We make orthotic aids and sell them through dealers, who fit them to each wearer. We want a passive hand-opening assist glove for people whose hand clenches after a stroke.

1. Right hand, medium: hand 190 mm long and 95 mm across, forearm 64 to 70 mm wide and 44 mm thick. It must adjust by 15 mm of forearm girth each way, and to palms 30 to 40 mm thick.
2. Each straight finger gets an opening pull of up to at least 8 N. The wearer can still make a full fist against it: 90, 100 and 70 degrees at the three finger joints.
3. The other hand alone sets the strength for all four fingers at once, against a combined pull of up to 100 N. The setting must not slip at 200 N, and one movement must let it all go.
4. The thumb gets its own pull of at least 5 N, set by the dealer.
5. The wrist is held straight. Some wearers need a firmer hold, which the dealer must be able to add or remove.
6. The wearer puts it on, closes it and takes it off with the other hand alone. It must stand a tug of 100 N on the way.
7. No more than 330 mm from middle fingertip to rear end, 25 mm above the skin on the back of hand and arm, and 160 g.
8. The thumb's web stays bare, and so do the fingers' inner sides except at the tips.
9. No batteries or charging. Daily wear, sweat, and hand washing at 30 °C.
10. Dealers adjust each finger with simple hand tools and without sewing.
11. 400 a year. Making cost under 95 euros each, with no more than 3,000 euros of tooling in all.

---

**What has to pull, and how far**

The glove only opens the hand; the wearer does the closing. So I need something that pulls the fingers straight and gives way when they bend. By estimate a grasp takes up to 39 mm of line over the back of a finger. I allow 45 mm, plus 20 mm the other way to build up tension once the fingers are straight.

An outrigger with rubber bands over the knuckles is the usual answer. Its bands need room to stretch above the fingers, and the brief gives me 25 mm above the skin. Lines lying close along the back of the hand fit under that. They need a spring, and the best place for it is the finger sleeve itself. Each sleeve is a cap over the fingertip that narrows to a stretch-knit tail with elastic bound edges. The tail lies on the joints with its whole width, so no thin cord cuts into the skin. On a tail of about 50 mm, the binding alone gives 2 x 2.3 mm² x 3 MPa / 50 mm = 0.28 N/mm. The knit brings that to an estimated 0.5 N/mm. Then 20 mm of back travel gives about 10 N a finger, or 0.25 N m at a knuckle some 25 mm below the line. With the whole 45 mm on top of the whole back travel the stretch is 65 mm: 65 x 0.5 = 33 N a finger, or 130 N for four. A full fist takes more line: 90° at 25 mm is 39 mm at the knuckle, and 170° at some 10 mm is about 30 mm at the other two joints. With the back travel that makes 89 mm: 45 N a finger, or 178 N for four.

**One knob for four fingers**

A dial for each finger would let the wearer tune them separately. Four 25 mm knobs side by side need 100 mm, and the panel is under 50 mm wide at the rear. A strap with hook tape is cheaper, but then the good hand must pull the full 100 N. I take one bought sew-in lacing dial. It winds both ends of a 0.8 mm coated steel lace on a 5.5 mm radius, so 100 N needs 0.55 N m, or 44 N at the knob's rim. Both travels together take 65 / (2π x 5.5) = 1.9 turns. I order the ratchet for 200 N, which is 1.1 N m at the spool. Pulling the knob up by 3 mm frees all four fingers, as far as the 45 mm of line go.

The lace draws a floating junction, from which four 1.4 mm polyester cords fan out. The lace makes a free half turn of 7 mm radius inside the junction, so its two strands even out. Each cord comes in through a 1.7 mm tunnel and stops on a 3.2 mm knot. At 50 N the knot bears on 5.8 mm², or 9 MPa, which nylon carries easily. I don't trust friction on a wet braid, so the teeth on top only tidy the spare ends. A rubber plug keeps the knots down. The fitter pushes it out from below with a pen and moves a knot to set one finger.

The junction needs no rail, because lace and cords hold it in line. Wound fully back, it stays more than 4 mm clear of the dial.

Over the knuckles each finger's tail passes through a small arched slider on a 10 mm webbing track. The sliders sit 19 mm apart and are 13 mm wide, so each has 6 mm to move before it meets its neighbour. Two ribs leave 0.6 mm for the 1 mm webbing, and that pinch keeps a slider where the fitter puts it.

The thumb works across the hand, so I leave it off the dial. Its cord runs to a flat cleat on a tab sewn to the front cuff. With 10 mm of take-up at an estimated 0.7 N/mm it gets 7 N.

**Taking the pull back into the arm**

Whatever pulls the fingers back also pulls the dial forward. The back panel is a sandwich 5 mm thick: woven nylon outside, a 1 mm polypropylene stiffener, a 2 mm spacer-knit pad and a knit lining. It is shaped to a cone, tight over the forearm and flatter over the hand. The dial's flange is sewn through outer panel and stiffener on a 32 mm ring. At 200 N that is 2 N for each millimetre of seam.

Three cuffs 34 mm wide hold the panel to the forearm. With one closure per cuff, all the adjustment would come from one side and the support under the wrist would wander off the middle. So each cuff closes twice. A flap from the support hooks on a loop patch at the panel's thumb edge, and a strap from the other edge passes under the support and hooks on the flap. The straps and edge patches are box-stitched to the stiffener in notches of the pad, so no raw end lies on the skin.

The lace runs about 28 mm above the wrist's axis, so it also bends the wrist backward: 178 N x 28 mm = 5.0 N m in a full fist. A palm strap about 54 mm ahead of the wrist must then hold 92 N, and 200 x 28 / 54 = 104 N at the ratchet's 200 N. Common hook tape, at an estimated 6.5 N/cm², would hold only 85 N on the 13 cm² that stay engaged at the end of the take-up. If the stiffener took no share, it would open at about 160 N on the lace, which a full fist at the tightest setting reaches, and the wrist would be jerked backward. So I buy this strap's hook and pile tape with a certified 10 N/cm² in shear, which makes 130 N. The strap passes round the little-finger edge and leaves the thumb's web bare. For wearers who need more, the dealer slides an aluminium splint of 20 x 3 mm into a pocket in the support. At the alloy's typical 193 MPa it yields at 30 mm³ x 193 MPa = 5.8 N m. Sheet at the lower limit of about 160 MPa gives only 4.8 N m, so I buy it with a certified 187 MPa or more. That carries 5.6 N m, or 200 N on the lace.

For one-handed dressing there is a webbing pull loop at the rear, with finger loops and ribbed grip tabs on the cuffs. The pull loop's ends run 24 mm under the stiffener, into the rear cuff's box stitches. Caught in the edge seam alone, they would hang the whole tug on the panel's cut edge.

**Making 400 a year**

The cost aim decides the hard parts. Junction, sliders and cleat are three shapes and six pieces a glove. Moulds for them would use up the 3,000 euros, so they are printed in nylon powder and dyed. That also allows the junction's curved lace channel, which a simple mould can't release. The dial is bought because a ratchet of our own would need tooling too. The soft parts are cut from sheet and tape, and the knit sleeves are then set to shape over a finger form. The three cuffs share one width, and all five cord tongues are alike. The splint is laser cut and bent.

The straps, edge patches and pull loop are stitched to the stiffener first. Then the dial, facing and outer panel go on, followed by the rivets, pad and lining, and the edge seam closes the sandwich. Track, sliders, junction, support and flaps come next. The cords are knotted to length on the wearer's hand. For a new lace, the dial's cartridge twists out from above while the flange stays sewn in.

**Check against the brief**

- Fit: to be tested. The rear flap's hook tape is about 45 x 30 mm, and I estimate 20 mm of girth each way and palms of 27 to 43 mm.
- Finger pull of 8 N: to be tested. The estimate is 9.4 N for the weakest finger. The full fist is to be tested too: it takes more line than a grasp. The two travels together stretch the tails by about 130%. A full fist at the tightest setting stretches the shortest, of 48 mm, by 89 / 48 = 185%. Knit and binding for 180% would stop the fist short, so I specify both to stretch by 210%.
- Setting at 100 N: 0.55 N m before friction, to be tried by wearers. Holding 200 N: the dial is ordered for it and the knots are sized for it; to be tested. Release: one pull, but missed in a full fist. The lace pays out 45 mm past straight and the fist takes 69 mm, so 24 x 0.5 = 12 N a finger stays on. The lace must pay out 24 mm more. The junction has only some 58 mm to the sliders, so it and the dial must also move back.
- Thumb: 7 N by estimate, to be tested.
- Wrist: to be tested: how straight it stays, how easily the splint's 9 mm step slides through the pocket, and what the palm strap's hooks still hold after wear and washing.
- One-handed use and the 100 N tug: to be tested.
- Length: met, 295 mm of the 330 mm, with the pull loop. Height: met, 22 mm of the 25 mm above the skin with the knob pulled up.
- Mass: I work to 130 g. The pieces may come out some 10 g above that with the 24 g splint, which is still under 160 g; to be weighed.
- Bare skin: met. Only the caps, about 24 mm long, cover the fingers' inner sides.
- No batteries: met. Washing: to be tested, with the splint taken out. Daily wear and sweat: not shown yet. I have to find out what pull the tails keep after long use, and whether lace, rivets and splint corrode.
- Dealer adjustment: met, without sewing, but moving a knot is slower than turning a screw.
- Cost: not costed. Printed nylon, the bought dial and the shared cut parts serve it. The 95 euros a glove and the 3,000 euros of tooling, finger forms included, both need adding up from quotes before release.

One weak spot can hurt the wearer, and no glove goes to a wearer before it is put right. Nothing stops a finger from being pulled backward past straight, and the dealer's care with the cords is not enough, because the wearer winds the dial. Each finger needs a stop at straight, and that need is missed: the model has no such stop. It must work from the back of the finger, because the inner side stays bare, and still let all three joints bend into a full fist. How it holds on to the finger, how it passes the tail and the slider, and what moment it must bear have to be worked out and tried on hands. The elastic rates are the least certain numbers here, and I would test them first.

design.py (build123d, millimetres) builds the pieces and their assembly, and ends with product, the parts list, where each made piece names the folder of its shop programs. Part 1 of 2:

FILE: design.py
"""Right hand: a dial winds a lace, the lace draws a junction, and four cords straighten the fingers.

Pieces are laid out in the glove's frame: X from the panel's rear edge to the fingertips, Y to the thumb,
Z out of the back of the hand, with Z = 0 on the panel's crown. WORN turns that frame into the product's.
"""
import functools
import math
from collections import namedtuple

from build123d import *


# ---- Back panel: four layers on a cone, tight over the forearm and flat over the hand
CONE, APEX = 20, 132  # half angle; how far the apex lies behind the rear edge
PLY, PAD_T = 1, 2  # outer panel, stiffener and lining; the pad, in whose layer the straps' roots lie
PANEL_T = 3 * PLY + PAD_T
PANEL = [(0, -23, 8), (44, -25.5, 200), (84, -26.5, 60), (129, -44, 50), (191, -48, 20), (202, -8, 120), (205.5, 48, 16),
         (165, 48.5, 120), (121, 55.5, 22), (106, 41.5, 20), (44, 24.5, 110), (0, 24.5, 8)]  # flat pattern: x, across, corner radius
STIFFENER = [(10, -19.5, 5), (84, -22.5, 60), (130, -39.5, 50), (178, -42, 8), (181, 44, 8), (163, 44.5, 80), (121.5, 53, 19), (107, 39.3, 22),
             (45, 20.5, 110), (10, 20.5, 5)]  # it reaches 1.6 shank diameters past each rivet's centre
LINING_LIP = 3  # the lining stands out at the rear
CUT_PLAY = 0.4  # round what passes through a ply
RIVETS = [(119, 41.5), (122, -29)]
RIVET_D, RIVET_HEAD_D, RIVET_HEAD_H, RIVET_BORE = 4, 8, 0.7, 2.5
SEAM_INSET, THREAD_W, THREAD_H = 1.6, 0.6, 0.3
ZIGZAG = [(150, -43), (157, 0), (159.5, 47)]  # the mark that the junction is set to
ZIGZAG_W, ZIGZAG_STITCHES = 2, 54
WEBBING_W, WEBBING_T = 10, 1
PULL_LOOP_Y, PULL_LOOP_OUT, PULL_LOOP_IN, PULL_LOOP_R = 13, 16, 6, 12

# ---- Dial, a bought sew-in unit: heights from the panel's crown
DIAL_X, DIAL_TOP, DIAL_LIFT, DIAL_SEAM_R = 67, 14, 3, 16
BASE_D, NECK_D, DECK_Z, DECK_T = 27, 25, 3.1, 1
EAR_X, EAR_D, EAR_H = 7.8, 4.8, 2.4
FLANGE_D, FLANGE_Z, FLANGE_T = 37, -0.9, 0.5  # it lies between outer panel and stiffener, over pad and lining
LACE_D, LACE_Y, LACE_Z, LACE_WAY, LACE_BEND_R = 0.8, 10.4, 0.8, 1.4, 6
LACE_PULL, LACE_HOLD = 100, 200  # newtons in both strands together: what the knob winds in against a stiff hand, and what the ratchet holds
SPOOL_Z, SPOOL_D, SPOOL_RIM_T, WIND_R, RUN_PLAY = -0.3, 18, 0.6, 5.5, 0.2
PIN_D, PIN_HEAD_D, PIN_HEAD_Z, PIN_HEAD_H = 8, 11, 9, 1.5
KNOB_D, KNOB_Z, KNOB_RIM_Z = 25, 3.5, 9.8
FACET_Z, FACET_R, FACET_ANGLE, CROWN_R, CROWN_ANGLE, RIBS = 11.2, 11.3, 47, 8.3, 35, 8

# ---- Junction
JUNCTION_X, JUNCTION_Z, JUNCTION_H, JUNCTION_TRAVEL, JUNCTION_BACK = 114.5, 0.3, 7, 45, 20
JUNCTION = [(-10.3, 0, 12), (-6.5, 9, 12), (4.5, 14.8, 3), (8.7, 7.5, 12), (10.2, 0, 14)]  # half of its outline
WINDOW_L, WINDOW_W, WINDOW_R, LEAD_IN = 5.2, 16, 1.5, 0.3
PLUG_Z, PLUG_H, PLUG_SQUEEZE, PLUG_PLAY, PLUG_BARB = 4, 2, 0.2, 0.2, 0.5
WELL_L, WELL_W, WELL_LIP = 4, 18, 0.8  # the knots' well under the plug, and how far it reaches in under the window's front wall
LACE_BIGHT_R, LACE_MOUTH_X, JUNCTION_LACE_Z = 7, -7.5, 1.5
CORD_D, CORD_WAY, CORD_GRIP, CORD_LOW, CORD_HIGH = 1.4, 1.7, 0.9, 1.9, 6.1
CORD_PROUD, NOSE_R = 0.3, 1
KNOT_D, KNOT_PITCH, STOPPER_TURNS, HITCH_TURNS, HITCH_L = 3.2, 1.3, 2, 3, 3
GULLETS = (3.2, 4.8)  # between the teeth of a cord's slot
CLEATS = {"Index": (6.2, 32), "Middle": (2.4, 15), "Ring": (-2.4, -15), "Little": (-6.2, -32)}  # y at the window, heading
SPARE_ENDS = {"Index": [(132, 19.5), (154.5, 25.5)], "Middle": [(133, 10), (154.5, 12)],
              "Ring": [(133, -8.5), (156, -11)], "Little": [(133, -18.5), (171, -16.5)]}

# ---- Track and sliders
TRACK_X, TRACK_SKEW, TACK_L, TRACK_RIBS = 189.5, -5.5, 3.5, 60
SLIDER_MID, SLIDER_PITCH, SLIDER_TRAVEL = 1, 9.3, 6  # degrees along the track; mm each way, until it meets its neighbour
SLIDER_L, SLIDER_W, SLIDER_H, SLIDER_WALL, SLIDER_SOLE, SLIDER_R = 13, 13, 9.7, 1.2, 0.9, 5
SLOT_H, SLOT_PINCH, PINCH_Y = 1.1, 0.6, 2.5
SLIDER_FLOOR = SLIDER_SOLE + WEBBING_T + 0.9

# ---- Wrist support along the inner arm
SUPPORT = [(0, -48.5), (114, -48.5, 14), (133, -39.5, 14), (163, -39.5)]  # its skin side: x, z, radius
SUPPORT_Y, SUPPORT_W, SUPPORT_T, POCKET_T = -3, 32, 3, 0.5
SPLINT_W, SPLINT_T, SPLINT_ENDS, SPLINT_PLAY, SPLINT_R = 20, 3, (8, 156), 0.5, 6  # it yields at 5.8 N m
SUPPORT_H = SUPPORT_T + SPLINT_T + POCKET_T

# ---- Straps: centre lines across the arm as corners (y, z, radius)
# Each of the three cuffs closes twice, so that the support stays on the middle of any arm. A flap, sewn to the support, hooks on
# a loop patch at the panel's thumb edge; a strap, sewn to the other edge, passes under the support and hooks on the flap's pile.
# Together they let out or take in 20 mm of girth with 7.5 cm2 of hooks (50 N or more) still engaged in each.
STRAP_W, STRAP_T, STRAP_FIRST, STRAP_PITCH, STRAP_CORNER = 34, 2, 20, 35.5, 6
BINDING_W, BINDING_T, FLAP_BINDING_T = 4, 0.5, 1
PATCH_T, PATCH_CORNER, HOOK_T, HOOK_W, HOOK_BELOW_KNEE = 1.5, 3, 1, 30, 12
FLAP_Z = SUPPORT[0][1] - SUPPORT_H - STRAP_T / 2
FLAP_FOOT, FLAP_HEEL_R, FLAP_KNEE_R = (SUPPORT_Y - SUPPORT_W / 2, FLAP_Z), 10, 10
Flap = namedtuple("Flap", "heel_y side_y knee_z bend tip")
FLAPS = {"Rear": Flap(18.5, 33.5, -35, (-10, 15), (30, 0)), "Centre": Flap(17, 36.5, -39, (-10, 15), (35, 0)), "Front": Flap(15.5, 43.5, -44, (-7.4, 7), (28, -1.2))}
STRAP_Z, PALM_BAND_Z = FLAP_Z - STRAP_T - HOOK_T, SUPPORT[-1][1] - SUPPORT_H - PATCH_T - HOOK_T - STRAP_T / 2
# Straps and loop patches are rooted between stiffener and lining, in notches of the pad, 18 mm deep or more. Each root is box-stitched
# to the stiffener and caught in the edge seam, so that the lining carries nothing
Root = namedtuple("Root", "end_y edge_y side_y shoulder_r")  # where it ends, where it leaves the panel, and how it turns down the arm's side
ROOT_Y = 5  # the cuffs' roots end so far from the crown
STRAPS = {"Rear": Root(-ROOT_Y, -22, -39, 17), "Centre": Root(-ROOT_Y, -23.5, -35.5, 14), "Front": Root(-ROOT_Y, -28, -36, 7), "Palm": Root(-23, -40, -46, 5)}
HEEL_R = {"Rear": 23, "Centre": 22, "Front": 20, "Palm": 16}
BOX_L, BOX_W, BOX_INSET = 24, 10, 2  # a root's box stitch
PULL_LOOP_END, PULL_LOOP_STEP_R = STRAP_FIRST + BOX_L / 2 + BOX_INSET, 3  # the pull loop's ends run on through the rear cuff's box stitches
STRAP_ENDS = {"Rear": (26, 16, 0), "Centre": (19, 14, -25), "Front": (14, 13, -36)}  # length on the flap's slope; length and turn of the free end
PALM_BAND_X, PALM_BAND_W = 152, 28  # it ends behind the knuckles, so that they bend fully, and leaves the thumb's web bare
# The palm strap hooks on a tongue of pile that is sewn under the support. It takes in or lets out 10 mm, for hands 27 to 43 mm thick,
# with 13 cm2 of hooks (85 N) still engaged; the wrist's moment at a full grip asks 70 N of it
PALM_TAKE_UP, PALM_HOOK_W = 10, 24
GUSSET_W, GUSSET_T, GUSSET_LAP = 20, 0.5, 10  # elastic inside the palm strap
PATCHES = {name: Root(ROOT_Y, edge_y, FLAPS[name].side_y - STRAP_T / 2 - HOOK_T - PATCH_T / 2, shoulder_r)
           for name, edge_y, shoulder_r in (("Rear", 21, 9), ("Centre", 26, 6), ("Front", 35, 3))}
TOP_PATCH = (-14, 3)  # from the front flap's tip
TAB_W, TAB_L, TAB_T, TAB_LAP, TAB_RIBS = 20, 11.5, 1, 3, 7
ELASTIC_W, ELASTIC_T, ELASTIC_RIBS, LOOP_RISE, LOOP_FOOT_Z = 9, 1, 6, {"Rear": 5, "Centre": 5, "Front": 3.6}, {"Rear": -24, "Centre": -29, "Front": -30.5}
FURROW_W, FURROW_H = 0.15, 0.3  # between the ribs of a tape
STRAP_END_L = 11
END_LOOP = [(7.5, 3), (4, 3, 3), (-2.5, 5, 4), (-7.5, 1.5, 2), (-10.5, 1.5)]

# ---- Digits: knuckle (x, y, z), heading, lift, roll, bend of each further joint at rest, bone lengths, radius at the knuckle and in the sleeve
DIGITS = {"Index": ((177, 40, -25.5), 0.5, 7, 0, 6, (41, 22, 25), 11.5, 9.4),
          "Middle": ((181, 18, -18.5), -1.4, 6, 0, 5, (46, 26, 25), 11, 9.4),
          "Ring": ((177, -3, -17), -2.8, 6, 0, 5, (44, 24, 25), 10.3, 8.8),
          "Little": ((171, -26.8, -22.2), -5, 9, 0, 8, (29, 20, 23), 10, 8.3),
          "Thumb": ((137.5, 44, -38), 23.5, -6, -78, 10, (38, 28), 10, 8.8)}
Digit = namedtuple("Digit", "knuckle heading lift roll rest bones root_r tip_r")
DIGITS = {name: Digit(*sizes) for name, sizes in DIGITS.items()}
FINGERS = ["Index", "Middle", "Ring", "Little"]
KNIT_T, CAP_L, CAP_MID, DOME_L = 1, 23, 15, 9  # from the fingertip: the cap's mouth, where its seam crosses the finger's axis
TAIL_POINT_W, TAIL_POINT_H, TAPE_T, TAPE_LIP = 4.6, 1.6, 1, 0.9
TAPE_W = (2.6, 2)  # each leg of a tail's binding, at the fork and at the cap's mouth
NECK_W, NECK_R, FORK_X, FORK_W = 6, 3, 2, 7  # the binding runs on behind the tail's point as a neck, into the cord end
TONGUE_W, TONGUE_T, TONGUE_LAP, LAP_TACKS, EYE_L, EYE_H = 4, 0.5, 10, (2, 5, 8), 2.8, 2.3
# A tail's point ahead of its slider, the cord's heading, the neck's length, the point's height
TAILS = {"Index": (7.5, 9, 11, 6.2), "Middle": (15.5, 4, 11, 5.7), "Ring": (14, -1, 11, 5.7), "Little": (7, -11, 24.5, 5.7)}
THUMB_TAIL, THUMB_NECK, THUMB_HITCH_DIP = (0, 0, 13.6), 1, 40
STITCH_ANGLES = (70, 50, 30, 10)  # a binding's seam runs down the tail's flank from its point to the cap's mouth
END_L, END_W, END_H, END_TIP_D, END_WALL, END_LAP = 23, 7.4, 3, 2.8, 0.4, 8
JOINT_RANGES = {"knuckle": 90, "middle joint": 100, "end joint": 70}
THUMB_RANGES = {"knuckle": 50, "end joint": 70}
CURL = {"knuckle": 1.4, "middle joint": 1.5, "end joint": 1.1}  # degrees for each mm of cord in a relaxed finger
CURL_SHARE = {"Index": 0.8, "Middle": 0.95, "Ring": 1, "Little": 0.7}  # a tail that stands higher over its finger turns it less

# ---- Thumb cleat, in line with the thumb's tail
THUMB_TAB_AT, THUMB_TAB_W, THUMB_TAB_T, THUMB_TAB_LAP, THUMB_TAB_SLOPE, THUMB_TAB_RISE = (98.5, -34), 6, 0.5, 9, 25, 9.5
CLEAT_L, CLEAT_W, CLEAT_T, CLEAT_HEADING = 20, 11, 3.6, 17
CLEAT_BAR, CLEAT_BAR_R, CLEAT_HOLES, CLEAT_HOLE_D, NOTCH_L = 2.3, 0.8, (5.5, 14), 2.4, 3.5

# ---- The wearer's arm: x, little-finger side, thumb side, z where it is widest, underside, fullness
ARM = [(-62, -47, 34, -31, -57, 2.3), (-42, -46.5, 32.5, -31, -55, 2.3), (-22, -45, 30.5, -31, -51.5, 2.2), (-2, -39, 29.3, -31, -48.5, 2.1),
       (18, -37.3, 29.3, -30, -48.5, 2.1), (38, -34.5, 29.6, -30, -48.5, 2.1), (58, -33.8, 31, -29, -48.5, 2.1), (78, -33.8, 33, -29, -48.5, 2.1),
       (98, -34.3, 36.5, -28, -48.3, 2.2), (116, -36.5, 42, -27, -46, 2.3), (134, -41, 48, -26, -39.4, 2.5), (152, -42, 52.5, -26, -39.2, 2.7),
       (168, -42, 52.5, -25, -38, 2.8), (180, -39.5, 52, -24, -36, 2.8), (190, -35, 49, -23, -31, 2.6)]
THUMB_ROOT, THUMB_ROOT_R, JOINT_GAP = (98, 20, -30), 13, 0.1

WORN = Pos(0, 0, STRAP_T / 2 + BINDING_T + THREAD_H - STRAPS["Palm"].side_y) * Rot(90, 0, 0)
SIN, COS, TAN = (f(math.radians(CONE)) for f in (math.sin, math.cos, math.tan))
TRACK_R = (TRACK_X + APEX) * TAN
BASE = (Align.CENTER, Align.CENTER, Align.MIN)


# ======================================================================== shapes that several pieces share
def polar(r, angle):
    return r * math.cos(math.radians(angle)), r * math.sin(math.radians(angle))


def on_panel(x, across, lift=0):
    """The tangent plane at a point of the panel's flat pattern, lifted off the outer face."""
    reach, turn = math.hypot(x + APEX, across), math.atan2(across, x + APEX) / SIN
    axis = Vector(COS, 0, -SIN)
    radial = Vector(SIN, 0, COS) * math.cos(turn) + Vector(0, math.sin(turn), 0)
    ruling, normal = axis * COS + radial * SIN, radial * COS - axis * SIN
    return Plane(Vector(-APEX, 0, 0) + ruling * reach + normal * lift, ruling, normal)


def panel_z(x, y, lift=0):
    """Height of the panel's outer face over a point of the plan."""
    r = (x + APEX) * TAN + lift
    return lift - r + math.sqrt(r * r - y * y)


def even(rows, count):
    """Rows at even steps, on curves that pass through the given ones without overshoot; a loft through them is fair."""
    steps = [math.hypot(b[0] - a[0], max(abs(v - u) for u, v in zip(a[1:], b[1:]))) for a, b in zip(rows, rows[1:])]
    rates = [[(v - u) / h for u, v in zip(a, b)] for a, b, h in zip(rows, rows[1:], steps)]
    slopes = [rates[0], *([2 * p * q / (p + q) if p * q > 0 else 0 for p, q in zip(a, b)] for a, b in zip(rates, rates[1:])), rates[-1]]
    out = []
    for i in range(count):
        s, k = i * sum(steps) / (count - 1), 0
        while k < len(steps) - 1 and s > steps[k]:
            s, k = s - steps[k], k + 1
        t, h = s / steps[k], steps[k]
        out.append([(1 + 2 * t) * (1 - t) ** 2 * a + t * (1 - t) ** 2 * h * p + t * t * (3 - 2 * t) * b + t * t * (t - 1) * h * q
                    for a, b, p, q in zip(rows[k], rows[k + 1], slopes[k], slopes[k + 1])])
    return out


def pattern(corners):
    """A flat outline from corners (x, y, radius)."""
    with BuildSketch() as flat:
        Polygon(*[c[:2] for c in corners], align=None)
        for x, y, r in corners:
            fillet(flat.vertices().sort_by_distance((x, y))[0], r)
    face = flat.face()
    return face if face.normal_at().Z > 0 else -face


def wrapped(flat, low, thickness):
    """A flat pattern laid on the panel's cone, from low to low + thickness over the outer face."""
    def plan(wire):
        rows = [[on_panel(*tuple(e @ (k / 6))[:2], low).origin for k in range(7)] for e in wire.edges()]
        return Wire([Edge.make_spline([(p.X, p.Y, -40) for p in row]) for row in rows])

    face = flat.face()
    prism = Solid.extrude(Face(plan(face.outer_wire()), [plan(w) for w in face.inner_wires()]), (0, 0, 50))
    axis = Axis((-APEX, 0, 0), (COS, 0, -SIN))
    cone = Face.revolve(Edge.make_line((-20, 0, low), (220, 0, low)).rotate(axis, -60), 120, axis)
    skin = (cone & prism).face()
    return Solid.thicken(skin, math.copysign(thickness, skin.normal_at().Z))


def heading(path, leg):
    (y0, z0), (y1, z1) = path[leg][:2], path[leg + 1][:2]
    return Vector(y1 - y0, z1 - z0).normalized()


def spot(path, leg, along, left=0):
    """The point so far along a leg of a path (leg -2 is the last), and so far to its left."""
    way = heading(path, leg)
    return path[leg][0] + way.X * along - way.Y * left, path[leg][1] + way.Y * along + way.X * left


def from_tip(path, along, left=0):
    return spot(path, -2, math.dist(path[-2][:2], path[-1][:2]) + along, left)


def turn_at(path, k):
    """Degrees by which a path turns to the left at corner k."""
    a, b = heading(path, k - 1), heading(path, k)
    return math.degrees(math.atan2(a.cross(b).Z, a.dot(b)))


def beside(path, left):
    """The path that runs parallel to this one."""
    corners = [(*spot(path, k, left * math.tan(math.radians(turn_at(path, k) / 2)), left), path[k][2] - math.copysign(1, turn_at(path, k)) * left)
               for k in range(1, len(path) - 1)]
    return [spot(path, 0, 0, left), *corners, from_tip(path, 0, left)]


def band(path, thickness, width, corner=0):
    """A strip that follows a centre line in the YZ plane, its tip's corners rounded."""
    sides = [beside(path, side * thickness / 2) for side in (1, -1)]
    with BuildPart() as strip:
        with BuildSketch(Plane.YZ):
            with BuildLine():
                for side in sides:
                    if len(side) > 2:
                        FilletPolyline(*[p[:2] for p in side], radius=[p[2] for p in side[1:-1]])
                    else:
                        Line(*side)
                Line(sides[0][0], sides[1][0])
                Line(sides[0][-1], sides[1][-1])
            make_face()
        extrude(amount=width / 2, both=True)
        if corner:
            fillet([min(strip.edges(), key=lambda e: (e.center() - (x, *path[-1][:2])).length) for x in (width / 2, -width / 2)], corner)
    return strip.part


def border(path, thickness, width, corner, rim):
    """A strip of which only the two edges and the tip are left."""
    with BuildPart() as frame:
        add(band(path, thickness, width, corner))
        add(band([spot(path, 0, -1), *path[1:-1], from_tip(path, -rim)], thickness + 1, width - 2 * rim, max(corner - rim, 1)), mode=Mode.SUBTRACT)
    return frame.part


def at_tip(path):
    """Y along a path's last leg from its tip, Z to its left."""
    way = heading(path, -2)
    return Pos(0, *path[-1][:2]) * Rot(math.degrees(math.atan2(way.Y, way.X)), 0, 0)


# ======================================================================== back panel
def dial_outline(play):
    with BuildSketch() as outline:
        Circle(BASE_D / 2 + play)
        with Locations((EAR_X, LACE_Y), (EAR_X, -LACE_Y)):
            Circle(EAR_D / 2 + play)
    return outline.sketch


def pierced(corners, dial=False):
    """A ply's pattern with the holes for the rivets, and for the dial."""
    with BuildSketch() as flat:
        add(pattern(corners))
        with Locations(*RIVETS):
            Circle(RIVET_D / 2 + CUT_PLAY / 2, mode=Mode.SUBTRACT)
        if dial:
            with Locations((DIAL_X, 0)):
                add(dial_outline(CUT_PLAY), mode=Mode.SUBTRACT)
    return flat.sketch


def round_dial(outer, inner=0):
    """A disc or ring about the dial, in the panel's pattern."""
    with BuildSketch() as flat:
        with Locations((DIAL_X, 0)):
            Circle(outer)
            if inner:
                Circle(inner, mode=Mode.SUBTRACT)
    return flat.sketch


def facing_pattern():
    with BuildSketch() as flat:
        add(pattern(PANEL))
        room = [(-x if x == STIFFENER[0][0] else x, y, r) for x, y, r in STIFFENER]  # open at the rear, for the pull loop's ends
        add(offset(pattern(room), CUT_PLAY, mode=Mode.PRIVATE), mode=Mode.SUBTRACT)
        split(bisect_by=Plane.YZ.offset(PULL_LOOP_IN))
    return flat.sketch


def pad_pattern():
    """It is notched for the roots of the cuffs, down to a spine between them, and for the palm strap's."""
    cuffs_x, cuffs_l = STRAP_FIRST + STRAP_PITCH, 2 * STRAP_PITCH + STRAP_W
    notches = [(cuffs_x, cuffs_l, -ROOT_Y), (cuffs_x, cuffs_l, ROOT_Y), (PALM_BAND_X, PALM_BAND_W, STRAPS["Palm"].end_y)]
    with BuildSketch() as flat:
        add(pattern(PANEL))
        for x, length, end_y in notches:
            with Locations((x, end_y - math.copysign(CUT_PLAY, end_y))):
                Rectangle(length + 2 * CUT_PLAY, APEX, align=(Align.CENTER, Align.MIN if end_y > 0 else Align.MAX), mode=Mode.SUBTRACT)
        with Locations(*RIVETS):
            Circle(RIVET_HEAD_D / 2 + CUT_PLAY, mode=Mode.SUBTRACT)
    return flat.sketch


def lining_pattern():
    with BuildSketch() as flat:
        add(pattern([(x or -LINING_LIP, y, r) for x, y, r in PANEL]))
    return flat.sketch


def make_outer_panel():
    with BuildPart() as ply:
        add(wrapped(pierced(PANEL, dial=True), -PLY, PLY))
    return ply.part


def make_stiffener():
    with BuildPart() as ply:
        add(wrapped(pierced(STIFFENER), -2 * PLY, PLY))
    return ply.part


def make_facing():
    with BuildPart() as ply:  # the outer panel's turned-in seam allowance, as a ply of its own
        add(wrapped(facing_pattern(), -2 * PLY, PLY))
    return ply.part


def make_pad():
    with BuildPart() as ply:
        add(wrapped(pad_pattern(), -2 * PLY - PAD_T, PAD_T))
    return ply.part


def make_lining():
    with BuildPart() as ply:
        add(wrapped(lining_pattern(), -PANEL_T, PLY))
    return ply.part


def make_edge_seam():
    with BuildSketch() as flat:
        add(offset(pattern(PANEL), -SEAM_INSET, mode=Mode.PRIVATE))
        add(offset(pattern(PANEL), -SEAM_INSET - THREAD_W, mode=Mode.PRIVATE), mode=Mode.SUBTRACT)
    with BuildPart() as seam:  # the stitches as one bead
        add(wrapped(flat.sketch, -THREAD_H / 3, THREAD_H))
    return seam.part


def make_dial_seam():
    """It goes through the outer panel, the dial's flange and the stiffener."""
    with BuildPart() as seam:  # the stitches as one bead
        add(wrapped(round_dial(DIAL_SEAM_R + THREAD_W / 2, DIAL_SEAM_R - THREAD_W / 2), -THREAD_H / 3, THREAD_H))
    return seam.part


def make_zigzag():
    course = Edge.make_three_point_arc(*ZIGZAG)
    stitches = [course @ (k / ZIGZAG_STITCHES) + Vector((-1) ** k * ZIGZAG_W / 2, 0) for k in range(ZIGZAG_STITCHES + 1)]
    half = Vector(0.75 * THREAD_W, 0)
    with BuildSketch() as flat:
        Polygon(*[p + half for p in stitches], *[p - half for p in reversed(stitches)], align=None)
    with BuildPart() as seam:
        add(wrapped(flat.sketch, 0, THREAD_H))
    return seam.part


def make_rivet():
    r, head, bore = RIVET_D / 2, RIVET_HEAD_D / 2, RIVET_BORE / 2
    with BuildPart() as rivet:
        with BuildSketch(Plane.XZ):
            Polygon((bore, -2 * PLY - RIVET_HEAD_H), (head, -2 * PLY - RIVET_HEAD_H), (head, -2 * PLY), (r, -2 * PLY), (r, 0), (head, 0),
                    (head, RIVET_HEAD_H), (r + 0.4, RIVET_HEAD_H), (r, 2 * RIVET_HEAD_H), (bore, 2 * RIVET_HEAD_H), align=None)
        revolve(axis=Axis.Z)
        fillet(rivet.edges().filter_by(GeomType.CIRCLE).group_by(SortBy.RADIUS)[-1].sort_by(Axis.Z)[-1], 0.4)
    return rivet.part


PULL_LOOP_TILT = math.degrees(PULL_LOOP_Y / (APEX * TAN))
PULL_LOOP_FOLD_R = 1.5 * WEBBING_T
PULL_LOOP_CREEP = math.pi * PULL_LOOP_FOLD_R / math.sqrt(2)  # how far a fold at 45 degrees moves the webbing each way
PULL_LOOP_FOLD_X = WEBBING_W / 2 - PULL_LOOP_OUT + PULL_LOOP_CREEP
PULL_LOOP_LEG = Pos(0, *tuple(on_panel(0, PULL_LOOP_Y, -1.5 * PLY).origin)[1:]) * Rot(-PULL_LOOP_TILT, 0, 0)


def pull_loop_arch():
    """Centre line of the loop's back, from one fold to the other."""
    _, y, z = (PULL_LOOP_LEG * Pos(0, WEBBING_W / 2 - PULL_LOOP_CREEP, 2 * PULL_LOOP_FOLD_R)).position
    return [(-y, z), (0, z + y * math.tan(math.radians(PULL_LOOP_TILT)), PULL_LOOP_R), (y, z)]


def pull_loop_root():
    """Centre line of one end, along its leg: through the edge seam, then down under the stiffener"""
    step, end = [(x, (PULL_LOOP_LEG.inverse() * on_panel(x, PULL_LOOP_Y, -2 * PLY - WEBBING_T / 2).location).position.Z)
                 for x in (STIFFENER[0][0] - CUT_PLAY, PULL_LOOP_END)]
    return [(0, 0), (PULL_LOOP_IN, 0, PULL_LOOP_STEP_R), (*step, PULL_LOOP_STEP_R), end]


def make_pull_loop():
    """Webbing, folded over twice at 45 degrees. Each end lies between the stiffener and a root of the rear cuff,
    and is box-stitched to both, so that the edge seam doesn't carry the pull."""
    w, r, x = WEBBING_W / 2, PULL_LOOP_FOLD_R, PULL_LOOP_FOLD_X
    crease = Plane((x, 0, r), x_dir=(0, 0, -1), z_dir=(-1, -1, 0))
    with BuildPart() as leg:
        with BuildSketch():
            Polygon((0, w), (x + w, w), (x - w, -w), (0, -w), align=None)
        extrude(amount=WEBBING_T / 2, both=True)
        with Locations(Rot(0, 0, -90)):  # the cuff's root rides over the webbing; here the webbing is sunk into it
            add(band(pull_loop_root(), WEBBING_T, WEBBING_W))
        for k in range(9):
            with BuildSketch(Plane(crease.location * Pos(0, 0, math.pi * r * k / 8) * Rot(0, 0, -180 * k / 8) * Pos(r, 0, 0) * Rot(90, 0, 0))):
                Rectangle(WEBBING_T, WEBBING_W * math.sqrt(2))
        loft()
    with BuildPart() as loop:
        with Locations((w - PULL_LOOP_OUT, 0, 0)):
            add(band(pull_loop_arch(), WEBBING_T, WEBBING_W))
        split(bisect_by=Plane(PULL_LOOP_LEG * Plane((x, 0, 0), z_dir=(1, -1, 0)).location))
        split(bisect_by=Plane.XZ, keep=Keep.BOTTOM)
        add(leg.part.moved(PULL_LOOP_LEG))
        mirror(about=Plane.XZ)
    return loop.part


# ======================================================================== dial
def lace_way(side):
    """One strand's way from outside its port to the spool, which winds clockwise."""
    corner, meets = ((WIND_R + 0.5, LACE_Y), -6) if side > 0 else ((WIND_R + 2, -LACE_Y), -117)
    with BuildLine() as way:
        FilletPolyline((BASE_D, corner[1]), corner, polar(WIND_R, meets), radius=LACE_BEND_R)
    return way.wire()


def make_dial_housing():
    """The bought dial's fixed part: a closed cup with two lace ports, on a limp sewing flange. Its ratchet and bayonet stay undrawn."""
    with BuildPart() as housing:
        with BuildSketch(Plane.XY.offset(-PANEL_T)):
            add(dial_outline(0))
        extrude(amount=EAR_H + PANEL_T)
        with BuildSketch(Plane.XZ):
            Polygon((0, 0), (BASE_D / 2, 0), (BASE_D / 2, EAR_H), (NECK_D / 2, DECK_Z), (0, DECK_Z), align=None)
        revolve(axis=Axis.Z)
        with Locations((-DIAL_X, 0, 0)):  # the outer panel rides up over the flange; here the flange is sunk into the cloth
            add(wrapped(round_dial(FLANGE_D / 2), FLANGE_Z, FLANGE_T))
            add(wrapped(round_dial(FLANGE_D / 2 + 1), FLANGE_Z - PANEL_T, PANEL_T), mode=Mode.SUBTRACT)
        with Locations((0, 0, SPOOL_Z)):
            Cylinder((SPOOL_D + RUN_PLAY) / 2, DECK_Z - DECK_T - SPOOL_Z, align=BASE, mode=Mode.SUBTRACT)
            Cylinder((PIN_D + RUN_PLAY) / 2, DIAL_TOP, align=BASE, mode=Mode.SUBTRACT)
        for side in (1, -1):
            way = lace_way(side).moved(Pos(0, 0, LACE_Z))
            with BuildSketch(Plane(way @ 0, z_dir=way % 0)):
                Circle(LACE_WAY / 2)
            sweep(path=way, mode=Mode.SUBTRACT)
    return housing.part


def make_spool():
    """The bought dial's spool, with the headed pin on which the knob lifts. Its clutch and lace holes stay undrawn."""
    barrel, rim, top = WIND_R - LACE_D / 2, SPOOL_D / 2, DECK_Z - DECK_T - RUN_PLAY / 2
    with BuildPart() as spool:
        with BuildSketch(Plane.XZ):
            Polygon((0, SPOOL_Z), (barrel, SPOOL_Z), (barrel, top - SPOOL_RIM_T), (rim, top - SPOOL_RIM_T), (rim, top), (PIN_D / 2, top), (PIN_D / 2, PIN_HEAD_Z),
                    (PIN_HEAD_D / 2, PIN_HEAD_Z), (PIN_HEAD_D / 2, PIN_HEAD_Z + PIN_HEAD_H), (0, PIN_HEAD_Z + PIN_HEAD_H), align=None)
        revolve(axis=Axis.Z)
    return spool.part


def make_knob():
    """The bought dial's knob: a ribbed rim, twelve facets and a flat hexagonal crown. Its pawls and detent stay undrawn."""
    with BuildPart() as knob:
        with BuildSketch(Plane.XZ):
            Polygon((0, KNOB_Z), (KNOB_D / 2 - 0.4, KNOB_Z), (KNOB_D / 2, KNOB_Z + 1), (KNOB_D / 2, KNOB_RIM_Z), (FACET_R + 0.2, FACET_Z), (0, FACET_Z), align=None)
        revolve(axis=Axis.Z)
        ConvexPolyhedron([(*polar(r, angle + 60 * k), z) for k in range(6) for r, angle, z in ((FACET_R, FACET_ANGLE, FACET_Z), (CROWN_R, CROWN_ANGLE, DIAL_TOP))])
        with BuildSketch(Plane.XY.offset(KNOB_Z)):
            with Locations(*[polar(KNOB_D / 2 + 0.1, FACET_ANGLE + 60 * k + 5.5 * (n + 2)) for k in range(6) for n in range(RIBS)]):
                Circle(0.4)
        extrude(amount=FACET_Z - KNOB_Z, mode=Mode.SUBTRACT)
        Cylinder((PIN_D + RUN_PLAY) / 2, PIN_HEAD_Z, align=BASE, mode=Mode.SUBTRACT)
        with Locations((0, 0, PIN_HEAD_Z - DIAL_LIFT)):
            Cylinder((PIN_HEAD_D + RUN_PLAY) / 2, PIN_HEAD_H + DIAL_LIFT, align=BASE, mode=Mode.SUBTRACT)
    return knob.part


# ======================================================================== junction, track and sliders
def cleat_place(name):
    """X along a cord's way through the junction, from the window's front wall."""
    y, angle = CLEATS[name]
    return Pos(WINDOW_L / 2, y, 0) * Rot(0, 0, angle)


WELL_X = WINDOW_L / 2 + WELL_LIP  # the wall that the stopper knots bear on
RISE_X = CORD_D / 2 - CORD_PROUD  # a spare end stands proud in the window, where the plug presses it


def stopper_place(name):
    """Against the well's front wall, on the mouth of the cord's tunnel."""
    y, angle = CLEATS[name]
    return Pos(WELL_X, y + WELL_LIP * math.tan(math.radians(angle)), CORD_LOW)


def cord_way():
    """The room for one cord: a tunnel half as wide as its knot, and a groove that leads the spare end up round a nose."""
    wall, floor = RISE_X + CORD_D / 2, CORD_HIGH - CORD_WAY / 2
    with BuildPart() as way:
        with BuildSketch(Plane.XZ):
            with BuildLine():
                FilletPolyline((wall, PLUG_Z - 1), (wall, floor), (wall + 2 * NOSE_R, floor), radius=NOSE_R)
                Polyline((wall + 2 * NOSE_R, floor), (wall + NOSE_R, floor + LEAD_IN), (wall, JUNCTION_H + 1), (-1, JUNCTION_H + 1), (-1, PLUG_Z - 1), (wall, PLUG_Z - 1))
            make_face()
        extrude(amount=CORD_WAY / 2, both=True)
        with BuildSketch(Plane.YZ.offset(-1)):
            with Locations((0, CORD_LOW)):
                Circle(CORD_WAY / 2)
        extrude(amount=WINDOW_W)
    return way.part


def make_junction():
    """The lace makes a whole half turn under the plug's seat, so that both strands leave along their pull.
    Each cord comes in low through a tunnel and stops on a knot in the well, which bears 9 MPa at 50 N.
    Its spare end turns up and doubles back between teeth; the plug keeps the knots down."""
    with BuildPart() as junction:
        with BuildSketch():
            add(pattern([*JUNCTION, *[(x, -y, r) for x, y, r in JUNCTION[-2:0:-1]]]))
        extrude(amount=JUNCTION_H)
        fillet(junction.edges().group_by(Axis.Z)[-1], 1.6)
        with Locations(Pos(-WINDOW_L / 2, 0, JUNCTION_H - 1.2) * Rot(0, 15, 0)):  # thumb dish behind the window
            Cylinder(WINDOW_W / 2 - 1, 3, arc_size=180, rotation=(0, 0, 90), align=(Align.CENTER, Align.MIN, Align.MIN), mode=Mode.SUBTRACT)
        with BuildSketch():  # the well, open below
            with Locations((WELL_X - WELL_L / 2, 0)):
                RectangleRounded(WELL_L, WELL_W, 0.6)
        extrude(amount=PLUG_Z, mode=Mode.SUBTRACT)
        seat, barbs = PLUG_Z + PLUG_H + 0.1, WINDOW_W - 2 * PLUG_BARB
        for low, high, width in ((PLUG_Z, seat, WINDOW_W), (seat, JUNCTION_H, barbs)):
            with BuildSketch(Plane.XY.offset(low)):
                RectangleRounded(WINDOW_L, width, WINDOW_R)
            extrude(amount=high - low, mode=Mode.SUBTRACT)
        for z, length, width in ((seat + LEAD_IN, WINDOW_L, barbs), (JUNCTION_H, WINDOW_L + 2 * LEAD_IN, WINDOW_W + LEAD_IN)):  # the plug's lead-in
            with BuildSketch(Plane.XY.offset(z)):
                RectangleRounded(length, width, WINDOW_R)
        loft(mode=Mode.SUBTRACT)
        with Locations((LACE_MOUTH_X, 0, JUNCTION_LACE_Z)):
            Torus(LACE_BIGHT_R, LACE_WAY / 2, mode=Mode.SUBTRACT)
        with Locations(*[Pos(LACE_MOUTH_X + 1.5, side * LACE_BIGHT_R, JUNCTION_LACE_Z) * Rot(0, -90, 0) for side in (1, -1)]):  # bell mouths
            Cone(LACE_WAY / 2 - LEAD_IN, LACE_WAY / 2 + 2 * LEAD_IN, 3, align=BASE, mode=Mode.SUBTRACT)
        for name in FINGERS:
            add(cord_way().moved(cleat_place(name)), mode=Mode.SUBTRACT)
            with BuildSketch(Plane(cleat_place(name) * Plane.YZ.location)):
                floor, grip = CORD_HIGH - CORD_WAY / 2, CORD_GRIP / 2
                Polygon((-grip, floor), (grip, floor), (grip, JUNCTION_H - LEAD_IN), (grip + 1, JUNCTION_H - LEAD_IN + 1),
                        (-grip - 1, JUNCTION_H - LEAD_IN + 1), (-grip, JUNCTION_H - LEAD_IN), align=None)
            extrude(amount=WINDOW_W, mode=Mode.SUBTRACT)
            with Locations(*[cleat_place(name) * Pos(x, 0, floor + 0.2) for x in GULLETS]):
                Box(0.8, CORD_WAY + 0.6, JUNCTION_H, align=BASE, mode=Mode.SUBTRACT)
        with Locations((JUNCTION[-1][0] - 2.6, 0, JUNCTION_H - 1)):
            Cone(1.1, 0.9, 2, align=BASE)
    return junction.part


def make_plug():
    """It is squeezed only toward the cords, and snaps under a barb at each end."""
    with BuildPart() as plug:
        with BuildSketch():
            RectangleRounded(WINDOW_L + PLUG_SQUEEZE, WINDOW_W - PLUG_PLAY, WINDOW_R + PLUG_SQUEEZE)
        extrude(amount=PLUG_H)
    return plug.part


TRACK = Pos(TRACK_X, 0, 0) * Rot(0, 0, TRACK_SKEW)
TACK_ANGLE = math.degrees(TACK_L / 2 / TRACK_R)
TRACK_ENDS = [SLIDER_MID + side * (1.5 * SLIDER_PITCH + math.degrees((SLIDER_W / 2 + SLIDER_TRAVEL + TACK_L) / TRACK_R)) for side in (-1, 1)]
TACKS = (TRACK_ENDS[0] + TACK_ANGLE, TRACK_ENDS[1] - TACK_ANGLE)


def on_track(angle):
    return TRACK * Pos(0, 0, -TRACK_R) * Rot(-angle, 0, 0) * Pos(0, 0, TRACK_R)


def slider_place(name):
    return on_track(SLIDER_MID + SLIDER_PITCH * (1.5 - FINGERS.index(name))) * Pos(0, 0, WEBBING_T - SLIDER_SOLE + 0.1)


def make_track():
    """Ribbed webbing across the knuckles; it lies one thickness off the panel, on a tack at each end."""
    with BuildPart() as track:
        with BuildSketch(Plane.XZ):
            with Locations((0, 1.5 * WEBBING_T)):
                Rectangle(WEBBING_W, WEBBING_T)
        arc = TRACK_ENDS[1] - TRACK_ENDS[0]
        revolve(axis=Axis((0, 0, -TRACK_R), (-1, 0, 0)), revolution_arc=arc)
        with Locations(*[TRACK.inverse() * on_track(arc / 2 + angle) * Pos(0, 0, 2 * WEBBING_T) for angle in furrows(arc, TRACK_RIBS)]):
            Box(WEBBING_W + 1, FURROW_W, 2 * FURROW_H, mode=Mode.SUBTRACT)
    return track.part


def make_track_tack():
    with BuildPart() as tack:  # the track's turned-under end, as a piece of its own
        extrude(tape_pattern(WEBBING_W, TACK_L), WEBBING_T)
    return tack.part


def make_bar_tack():
    with BuildPart() as tack:  # the stitches as one bead
        with BuildSketch():
            SlotOverall(WEBBING_W - 1, 2 * THREAD_W)
        extrude(amount=THREAD_H)
    return tack.part


def make_slider():
    """An arch for the sleeve's tail, over a slot whose two ribs pinch the track."""
    with BuildPart() as slider:
        with BuildSketch(Plane.YZ):
            with Locations((0, SLIDER_H / 2)):
                arch = Rectangle(SLIDER_W, SLIDER_H)
            fillet(arch.vertices().group_by(Axis.Y)[-1], SLIDER_R)
        extrude(amount=SLIDER_L / 2, both=True)
        with BuildSketch(Plane.YZ):
            with Locations((0, SLIDER_FLOOR)):
                tunnel = Rectangle(SLIDER_W - 2 * SLIDER_WALL, SLIDER_H - SLIDER_WALL - SLIDER_FLOOR, align=(Align.CENTER, Align.MIN))
            fillet(tunnel.vertices().group_by(Axis.Y)[-1], SLIDER_R - SLIDER_WALL)
        extrude(amount=SLIDER_L, both=True, mode=Mode.SUBTRACT)
        chamfer([e for face in slider.faces().filter_by(Axis.X) for e in face.edges()], 0.2)
        with Locations((0, 0, SLIDER_SOLE)):
            Box(WEBBING_W + 0.6, SLIDER_W, SLOT_H, align=BASE, mode=Mode.SUBTRACT)
        with BuildSketch(Plane.YZ):
            with Locations((PINCH_Y, SLIDER_SOLE + SLOT_PINCH), (-PINCH_Y, SLIDER_SOLE + SLOT_PINCH)):
                Trapezoid(2.4, SLOT_H - SLOT_PINCH + 0.1, 45, rotation=180, align=(Align.CENTER, Align.MAX))
        extrude(amount=SLIDER_L / 2 - 1, both=True)
    return slider.part


# ======================================================================== straps and wrist support
def strap_place(name):
    return Pos(PALM_BAND_X if name == "Palm" else STRAP_FIRST + STRAP_PITCH * list(STRAPS).index(name), 0, 0)


def strap_width(name):
    return PALM_BAND_W if name == "Palm" else STRAP_W


def tangent(path, k):
    """How far before and after corner k its bend begins and ends."""
    return path[k][2] * math.tan(math.radians(abs(turn_at(path, k)) / 2))


def flap_path(name):
    """Across the underside of the support, round its heel and knee, and up the thumb side to its tip."""
    flap = FLAPS[name]
    return [FLAP_FOOT, (flap.heel_y, FLAP_Z, FLAP_HEEL_R), (flap.side_y, flap.knee_z, FLAP_KNEE_R), (flap.side_y, *flap.bend), flap.tip]


def root_path(name, root, thickness):
    """From a root's end along the underside of stiffener and facing, and on to its shoulder.
    It is drawn on the panel's section at the strap's middle"""
    crown_r = (strap_place(name).position.X + APEX) * TAN
    r = crown_r - 2 * PLY - thickness / 2
    first, last = (math.asin(y / r) for y in (root.end_y + math.copysign(thickness, root.end_y), root.edge_y))

    def on_tangent(angle, y):
        return y, (r - y * math.sin(angle)) / math.cos(angle) - crown_r

    corner_y = r * math.sin((first + last) / 2) / math.cos((last - first) / 2)
    return [on_tangent(first, root.end_y), (*on_tangent(first, corner_y), r), (*on_tangent(last, root.side_y), root.shoulder_r)]


def box_stitch_place(name, root, thickness):
    """On the underside of a root, clear of its end."""
    return on_panel(strap_place(name).position.X, root.end_y + math.copysign(BOX_INSET + BOX_W / 2 + 1, root.end_y), -2 * PLY - thickness - THREAD_H / 2).location


def strap_path(name):
    """From its root, round the arm and along its flap to a free end, by which it is pulled tight or peeled off."""
    round_arm = [*root_path(name, STRAPS[name], STRAP_T), (STRAPS[name].side_y, STRAP_Z if name in FLAPS else PALM_BAND_Z, HEEL_R[name])]
    if name not in FLAPS:
        return [*round_arm, (SUPPORT_Y + SUPPORT_W / 2, PALM_BAND_Z)]
    lap, free, turn = STRAP_ENDS[name]
    on_flap = beside(flap_path(name), -STRAP_T - HOOK_T)
    peel = [(*spot(on_flap, 1, lap), 4)] if turn else []
    along, left = polar(free, turn)
    return [*round_arm, on_flap[1], *peel, spot(on_flap, 1, lap + along, left)]


def strap_hook_path(name):
    """Inside the strap, from the middle of the support to the free end."""
    hook = beside(flap_path(name), -(STRAP_T + HOOK_T) / 2)
    return [(SUPPORT_Y, hook[0][1]), hook[1], spot(hook, 1, STRAP_ENDS[name][0] - 1.5)]


def inside_palm_strap(depth, rise, short):
    """A layer inside the palm strap, from so far above its heel to so far short of its tip."""
    *_, heel, tip = beside(strap_path("Palm"), STRAP_T / 2 + depth)
    return [(heel[0], heel[1] + heel[2] + rise), heel, (tip[0] - short, tip[1])]


def palm_hook_path():
    return inside_palm_strap(HOOK_T / 2, HOOK_T, TAB_LAP)


def palm_patch_path():
    """The pile rises past the hooks by the take-up, so that they stay off the skin when the strap is let out."""
    return inside_palm_strap(HOOK_T + PATCH_T / 2, HOOK_T + PALM_TAKE_UP, 0)


def gusset_path():
    """From the edge seam, under the palm strap's root, down the skin side of the pile."""
    root = beside(strap_path("Palm"), (STRAP_T + GUSSET_T) / 2)
    top, *_ = beside(palm_patch_path(), (PATCH_T + GUSSET_T) / 2)
    return [from_tip(root[:3], -GUSSET_LAP), (*from_tip(root[:3], -1), 2), (*top, 5), (top[0], top[1] - PALM_TAKE_UP - HOOK_T)]


def flap_hook_path(name):
    """Inside the flap, from below its knee to its grip tab."""
    hook = beside(flap_path(name), (STRAP_T + HOOK_T) / 2)
    return [from_tip(hook[:3], -HOOK_BELOW_KNEE), *hook[2:-1], from_tip(hook, -TAB_LAP)]


def patch_path(name):
    """A tongue of loop pile from its root, down the thumb side and nearly to the support; it keeps the hooks off the skin."""
    pile = beside(flap_path(name), STRAP_T / 2 + HOOK_T + PATCH_T / 2)
    return [*root_path(name, PATCHES[name], PATCH_T), pile[2], spot(pile, 1, tangent(pile, 1))]


def top_patch_path():
    """The front flap reaches over the panel, and its tip closes on a second patch there."""
    return [from_tip(flap_path("Front"), along, STRAP_T / 2 + HOOK_T + PATCH_T / 2) for along in TOP_PATCH]


def finger_loop_path(name):
    """Tacked to the flap, arched over it, and turned down over its tip."""
    flap, side, foot, rise = flap_path(name), FLAPS[name].side_y, LOOP_FOOT_Z[name], LOOP_RISE[name]
    y, shoulder = side + (STRAP_T + ELASTIC_T) / 2, beside(flap, -rise)[-2]
    return [(y, foot), (y, foot + 3, 3), (side + rise, foot + 9, 5), (*shoulder[:2], 8),
            (*from_tip(flap, ELASTIC_T / 2, -3.5), 2), from_tip(flap, ELASTIC_T / 2, STRAP_T / 2)]


def strap_binding_path(name):
    """It begins at the panel's edge, and leaves the root flat."""
    strap = beside(strap_path(name), -(STRAP_T + BINDING_T) / 2)
    return [spot(strap, 1, tangent(strap, 1)), *strap[2:]]


def flap_binding_path(name):
    flap = beside(flap_path(name), -(STRAP_T + FLAP_BINDING_T) / 2)
    return [spot(flap, 2, tangent(flap, 2)), *flap[3:]]


def furrows(width, ribs):
    """Where the furrows between a tape's ribs lie, from its middle."""
    return [width * (k / ribs - 0.5) for k in range(1, ribs)]


def elastic(path):
    """Elastic that is ribbed along its length, on the face to the right of its path."""
    furrow = band(beside([spot(path, 0, -1), *path[1:-1], from_tip(path, 1)], -ELASTIC_T / 2), 2 * FURROW_H, FURROW_W)
    with BuildPart() as loop:
        add(band(path, ELASTIC_T, ELASTIC_W))
        with Locations(*[(x, 0, 0) for x in furrows(ELASTIC_W, ELASTIC_RIBS)]):
            add(furrow, mode=Mode.SUBTRACT)
    return loop.part


def make_strap(name):
    return band(strap_path(name), STRAP_T, strap_width(name), STRAP_CORNER)


def make_strap_binding(name):
    return border(strap_binding_path(name), BINDING_T, strap_width(name), STRAP_CORNER, BINDING_W)  # folded tape as a flat border


def make_binding_seam(name):
    """The raised seam along the inner edge of a strap's binding."""
    seam, inset = beside(strap_binding_path(name), -(BINDING_T + THREAD_H) / 2), BINDING_W - 2 * THREAD_W
    return border([*seam[:-1], from_tip(seam, -inset)], THREAD_H, strap_width(name) - 2 * inset, STRAP_CORNER - inset, THREAD_W)  # the stitches as one bead


def make_box_stitch():
    """A box with a cross, through a root and the stiffener."""
    with BuildPart() as seam:  # the stitches as one bead
        with BuildSketch():
            Rectangle(BOX_L + THREAD_W, BOX_W + THREAD_W)
            Rectangle(BOX_L - THREAD_W, BOX_W - THREAD_W, mode=Mode.SUBTRACT)
            for side in (1, -1):
                Rectangle(math.hypot(BOX_L, BOX_W), THREAD_W, rotation=side * math.degrees(math.atan2(BOX_W, BOX_L)))
        extrude(amount=THREAD_H)
    return seam.part


END_BINDING_PATH = [(-STRAP_END_L, BINDING_T / 2), (0, BINDING_T / 2)]


def make_end_binding():
    return border(END_BINDING_PATH, BINDING_T, STRAP_W, STRAP_CORNER, BINDING_W)


def make_flap(name):
    return band(flap_path(name), STRAP_T, STRAP_W, STRAP_CORNER)


def make_flap_binding(name):
    return border(flap_binding_path(name), FLAP_BINDING_T, STRAP_W, STRAP_CORNER, BINDING_W)


def make_patch(name):
    return band(patch_path(name), PATCH_T, STRAP_W, PATCH_CORNER)


def make_top_patch():
    return band(top_patch_path(), PATCH_T, STRAP_W, PATCH_CORNER)


def make_patch_seam():
    """Round the top patch, through the outer panel."""
    length = TOP_PATCH[1] - TOP_PATCH[0]
    with BuildPart() as seam:  # the stitches as one bead
        with BuildSketch():
            with Locations((0, -length / 2)):
                for inset, mode in ((SEAM_INSET, Mode.ADD), (SEAM_INSET + THREAD_W, Mode.SUBTRACT)):
                    RectangleRounded(STRAP_W - 2 * inset, length - 2 * inset, PATCH_CORNER - inset, mode=mode)
        extrude(amount=THREAD_H)
    return seam.part


def make_palm_patch():
    return band(palm_patch_path(), PATCH_T, PALM_BAND_W, PATCH_CORNER)


def make_palm_hook():
    return band(palm_hook_path(), HOOK_T, PALM_HOOK_W)

def make_gusset():
    """It keeps the support on the glove while all straps are open, and stretches or folds by the palm strap's take-up."""
    return band(gusset_path(), GUSSET_T, GUSSET_W)


def make_flap_hook(name):
    return band(flap_hook_path(name), HOOK_T, HOOK_W)


def make_strap_hook(name):
    return band(strap_hook_path(name), HOOK_T, HOOK_W)


def make_finger_loop(name):
    return elastic(finger_loop_path(name))


def make_end_loop():
    return elastic(END_LOOP)


def tape_pattern(width, length):
    with BuildSketch() as flat:
        RectangleRounded(width, length, 1)
    return flat.sketch


def make_grip_tab():
    """Ribbed tape to pinch; it has no hooks."""
    with BuildPart() as tab:
        extrude(tape_pattern(TAB_W, TAB_L), TAB_T)
        with Locations(*[(0, y, TAB_T) for y in furrows(TAB_L, TAB_RIBS)]):
            Box(TAB_W, FURROW_W, 2 * FURROW_H, mode=Mode.SUBTRACT)
    return tab.part


SUPPORT_PLACE = Pos(0, SUPPORT_Y, 0) * Rot(0, 0, -90)
SUPPORT_PATH = beside(SUPPORT, -SUPPORT_T / 2)
SUPPORT_PAD_PATH = beside(SUPPORT, -SUPPORT_T - SPLINT_T / 2)
SUPPORT_PAD_RIM = (SUPPORT_W - SPLINT_W) / 2 - SPLINT_PLAY
POCKET_PATH = beside(SUPPORT, -SUPPORT_T - SPLINT_T - POCKET_T / 2)
SPLINT_PATH = [(SPLINT_ENDS[0], SUPPORT_PAD_PATH[0][1]), *[(x, z, SPLINT_R) for x, z, _ in SUPPORT_PAD_PATH[1:-1]], (SPLINT_ENDS[1], SUPPORT_PAD_PATH[-1][1])]


def make_wrist_support():
    return band(SUPPORT_PATH, SUPPORT_T, SUPPORT_W, STRAP_CORNER)


def make_support_pad():
    return border(SUPPORT_PAD_PATH, SPLINT_T, SUPPORT_W, STRAP_CORNER, SUPPORT_PAD_RIM)


def make_splint_pocket():
    return band(POCKET_PATH, POCKET_T, SUPPORT_W, STRAP_CORNER)


def make_splint():
    with BuildPart() as splint:
        add(band(SPLINT_PATH, SPLINT_T, SPLINT_W, STRAP_CORNER))
        fillet(splint.edges().filter_by(Axis.Z).group_by(Axis.Y)[0], STRAP_CORNER)
    return splint.part


# ======================================================================== sleeves
def digit_place(name, bone=0):
    """X along a bone from the joint behind it, Z out of its back."""
    digit = DIGITS[name]
    place = Pos(*digit.knuckle) * Rot(0, 0, digit.heading) * Rot(0, -digit.lift, 0) * Rot(digit.roll, 0, 0)
    for length in digit.bones[:bone]:
        place *= Pos(length, 0, 0) * Rot(0, digit.rest, 0)
    return place


@functools.cache
def tail(name):
    """A sleeve's seam plane, which slopes from the tail's point to the fingertip: its place, its slope, and the point's x and y in it."""
    if name == "Thumb":
        point = digit_place(name) * Pos(*THUMB_TAIL)
    else:
        point = slider_place(name) * Pos(*polar(TAILS[name][0], TAILS[name][1] - TRACK_SKEW), TAILS[name][3])
    cap = digit_place(name, -1) * Pos(DIGITS[name].bones[-1] - CAP_MID, 0, 0)
    x, y, z = (cap.inverse() * point).position
    slope = math.degrees(math.atan2(z, -x))
    return cap * Rot(0, slope, 0), slope, -math.hypot(x, z), y


def sleeve_rows(name, side):
    """Half ellipses (x, y, half width, height) of the back (side 1) or the palm piece (side -1), up to the dome."""
    _, slope, x0, y0 = tail(name)
    r, slope = DIGITS[name].tip_r + KNIT_T, math.radians(slope)
    mouth, dome, start, point = CAP_MID - CAP_L, CAP_MID + KNIT_T - DOME_L, x0 + 1, TAIL_POINT_W / 2
    cap = [(x, 0, r, r / math.cos(slope) + side * math.tan(slope) * min(x, dome - 2)) for x in (mouth, (mouth + dome) / 2, dome)]
    if side < 0:
        return cap
    return [(start + (mouth - start) * u, y0 * (1 - u) ** 1.5, point + (r - point) * (1.25 * u - 0.25 * u ** 5), TAIL_POINT_H + (cap[0][3] - TAIL_POINT_H) * u)
            for u in (k / 6 for k in range(6))] + cap


def sleeve_body(name, side, wall):
    """What lies wall inside a sleeve's outer face; an inner body runs on past the open end."""
    rows = [(x, y, w - wall, h - wall) for x, y, w, h in sleeve_rows(name, side)]
    x, _, w, h = rows[-1]
    dome = [(x + (DOME_L - wall) * (1 - f ** 2.3) ** (1 / 2.3), 0, w * f, h * f) for f in (0.97, 0.87, 0.7, 0.47, 0.15)]
    with BuildPart() as body:
        for x, y, w, h in even([(rows[0][0] - wall, *rows[0][1:]), *rows[1:], *dome], 30 if side > 0 else 16):
            with BuildSketch(Plane.YZ.offset(x)):
                with Locations((y, 0)):
                    add(Face(Wire(Edge.make_spline([(w * c, h * s) for c, s in (polar(1, 30 * k - 90) for k in range(12))], periodic=True, parameters=list(range(13))))))
        loft()
    return body.part


def sleeve_shell(name, side):
    with BuildPart() as shell:
        add(sleeve_body(name, side, 0))
        add(sleeve_body(name, side, KNIT_T), mode=Mode.SUBTRACT)
        split(bisect_by=Plane.XY)
    return shell.part


def make_sleeve(name):
    """The back of a sleeve: a cap over the nail that narrows to a tail. The tail and its bound edges are the digit's spring,
    and lie flat on its joints. A soft knit (0.6 MPa) and an elastic binding (3 MPa), which both stretch by 180%, give 0.5 N/mm."""
    return sleeve_shell(name, 1)


def make_palm_piece(name):
    return sleeve_shell(name, -1)


def neck_length(name):
    return THUMB_NECK if name == "Thumb" else TAILS[name][2]


def neck_path(name):
    """From the binding's end, level through the slider, then down under the tail's point. The thumb's is straight."""
    if name == "Thumb":
        return [(-neck_length(name), 0), (2 * FORK_X, 0)]
    digit = DIGITS[name]
    return [polar(neck_length(name), 180 + tail(name)[1] + 2 * digit.rest - digit.lift), (0, 0, NECK_R), (2 * FORK_X, 0)]


def neck_place(name):
    """In the seam plane: at the tail's point, with Y along the cord's heading."""
    _, _, x0, y0 = tail(name)
    aside = 0 if name == "Thumb" else TAILS[name][1] - DIGITS[name].heading
    return Pos(x0, y0, 0) * Rot(0, 0, aside - 90)


def fork_pattern(name):
    """The two bound edges of a tail, from its point to the cap's mouth. They lie side by side as far as the tongue laps them."""
    rows, x0 = sleeve_rows(name, 1)[1:-2], tail(name)[2]
    rows[0] = (max(rows[0][0], x0 - neck_length(name) + TONGUE_LAP + 1), *rows[0][1:])
    widths = [TAPE_W[0] + (TAPE_W[1] - TAPE_W[0]) * k / (len(rows) - 1) for k in range(len(rows))]
    root = [tuple((neck_place(name) * Pos(side * FORK_W / 2, FORK_X)).position)[:2] for side in (1, -1)]
    outer = [[(x, y + side * (w + TAPE_LIP)) for x, y, w, _ in rows] for side in (-1, 1)]
    inner = [[(x, y + side * (w + TAPE_LIP - tape)) for (x, y, w, _), tape in zip(rows, widths)] for side in (-1, 1)]
    with BuildSketch() as flat:
        Polygon(root[0], *outer[0], *inner[0][::-1], *inner[1], *outer[1][::-1], root[1], align=None)
    return flat.sketch


def make_tail_binding(name):
    """It takes the cord's whole pull from the tongue, and hands it to the knit along both edges of the tail."""
    with BuildPart() as binding:  # folded tape as a flat fork
        extrude(fork_pattern(name), TAPE_T, dir=(0, 0, -1))
        with Locations(neck_place(name) * Pos(0, 0, -TAPE_T / 2)):
            add(band(neck_path(name), TAPE_T, NECK_W))
    return binding.part


TONGUE_LEG = [(TONGUE_LAP, (TAPE_T + TONGUE_T) / 2), (-TONGUE_T, (TAPE_T + TONGUE_T) / 2, NECK_R), (-EYE_L, EYE_H / 2, 1.5 * TONGUE_T)]
TONGUE_PATH = [*TONGUE_LEG, *[(y, -z, *r) for y, z, *r in TONGUE_LEG[::-1]]]
EYE_X = (TONGUE_T + CORD_D) / 2 - EYE_L  # the cord's centre in the eye
HITCH_END = -HITCH_L - CORD_D - (HITCH_TURNS - 1) * KNOT_PITCH - 0.3


def lap_place(name):
    """X along a binding's neck from its end, Z out of its back."""
    return tail(name)[0] * neck_place(name) * Pos(0, 0, -TAPE_T / 2) * at_tip(neck_path(name)[::-1]) * Rot(180, 0, 90)


def hitch_place(name):
    """The thumb's hitch dips under its cleat."""
    return lap_place(name) * Pos(EYE_X, 0, 0) * Rot(0, -THUMB_HITCH_DIP * (name == "Thumb"), 0)


def end_place(name):
    """X = 0 at the cord end's mouth, which takes the binding's neck."""
    return lap_place(name) * Pos(END_LAP, 0, 0)


def make_tongue():
    """Woven tape, folded to an eye for the cord; its two legs lap the binding's neck from above and below."""
    return band(TONGUE_PATH, TONGUE_T, TONGUE_W)


def make_lap_tacks():
    """Three bar tacks, sewn in one run through both legs of a tongue and the binding between them."""
    with BuildPart() as seam:  # the stitches as one bead
        with BuildSketch():
            with Locations(*[(x, 0) for x in LAP_TACKS]):
                SlotOverall(TONGUE_W - THREAD_W, 2 * THREAD_W, rotation=90)
            with Locations((LAP_TACKS[1], 0)):
                Rectangle(LAP_TACKS[-1] - LAP_TACKS[0], THREAD_W)
        extrude(amount=THREAD_H)
    return seam.part
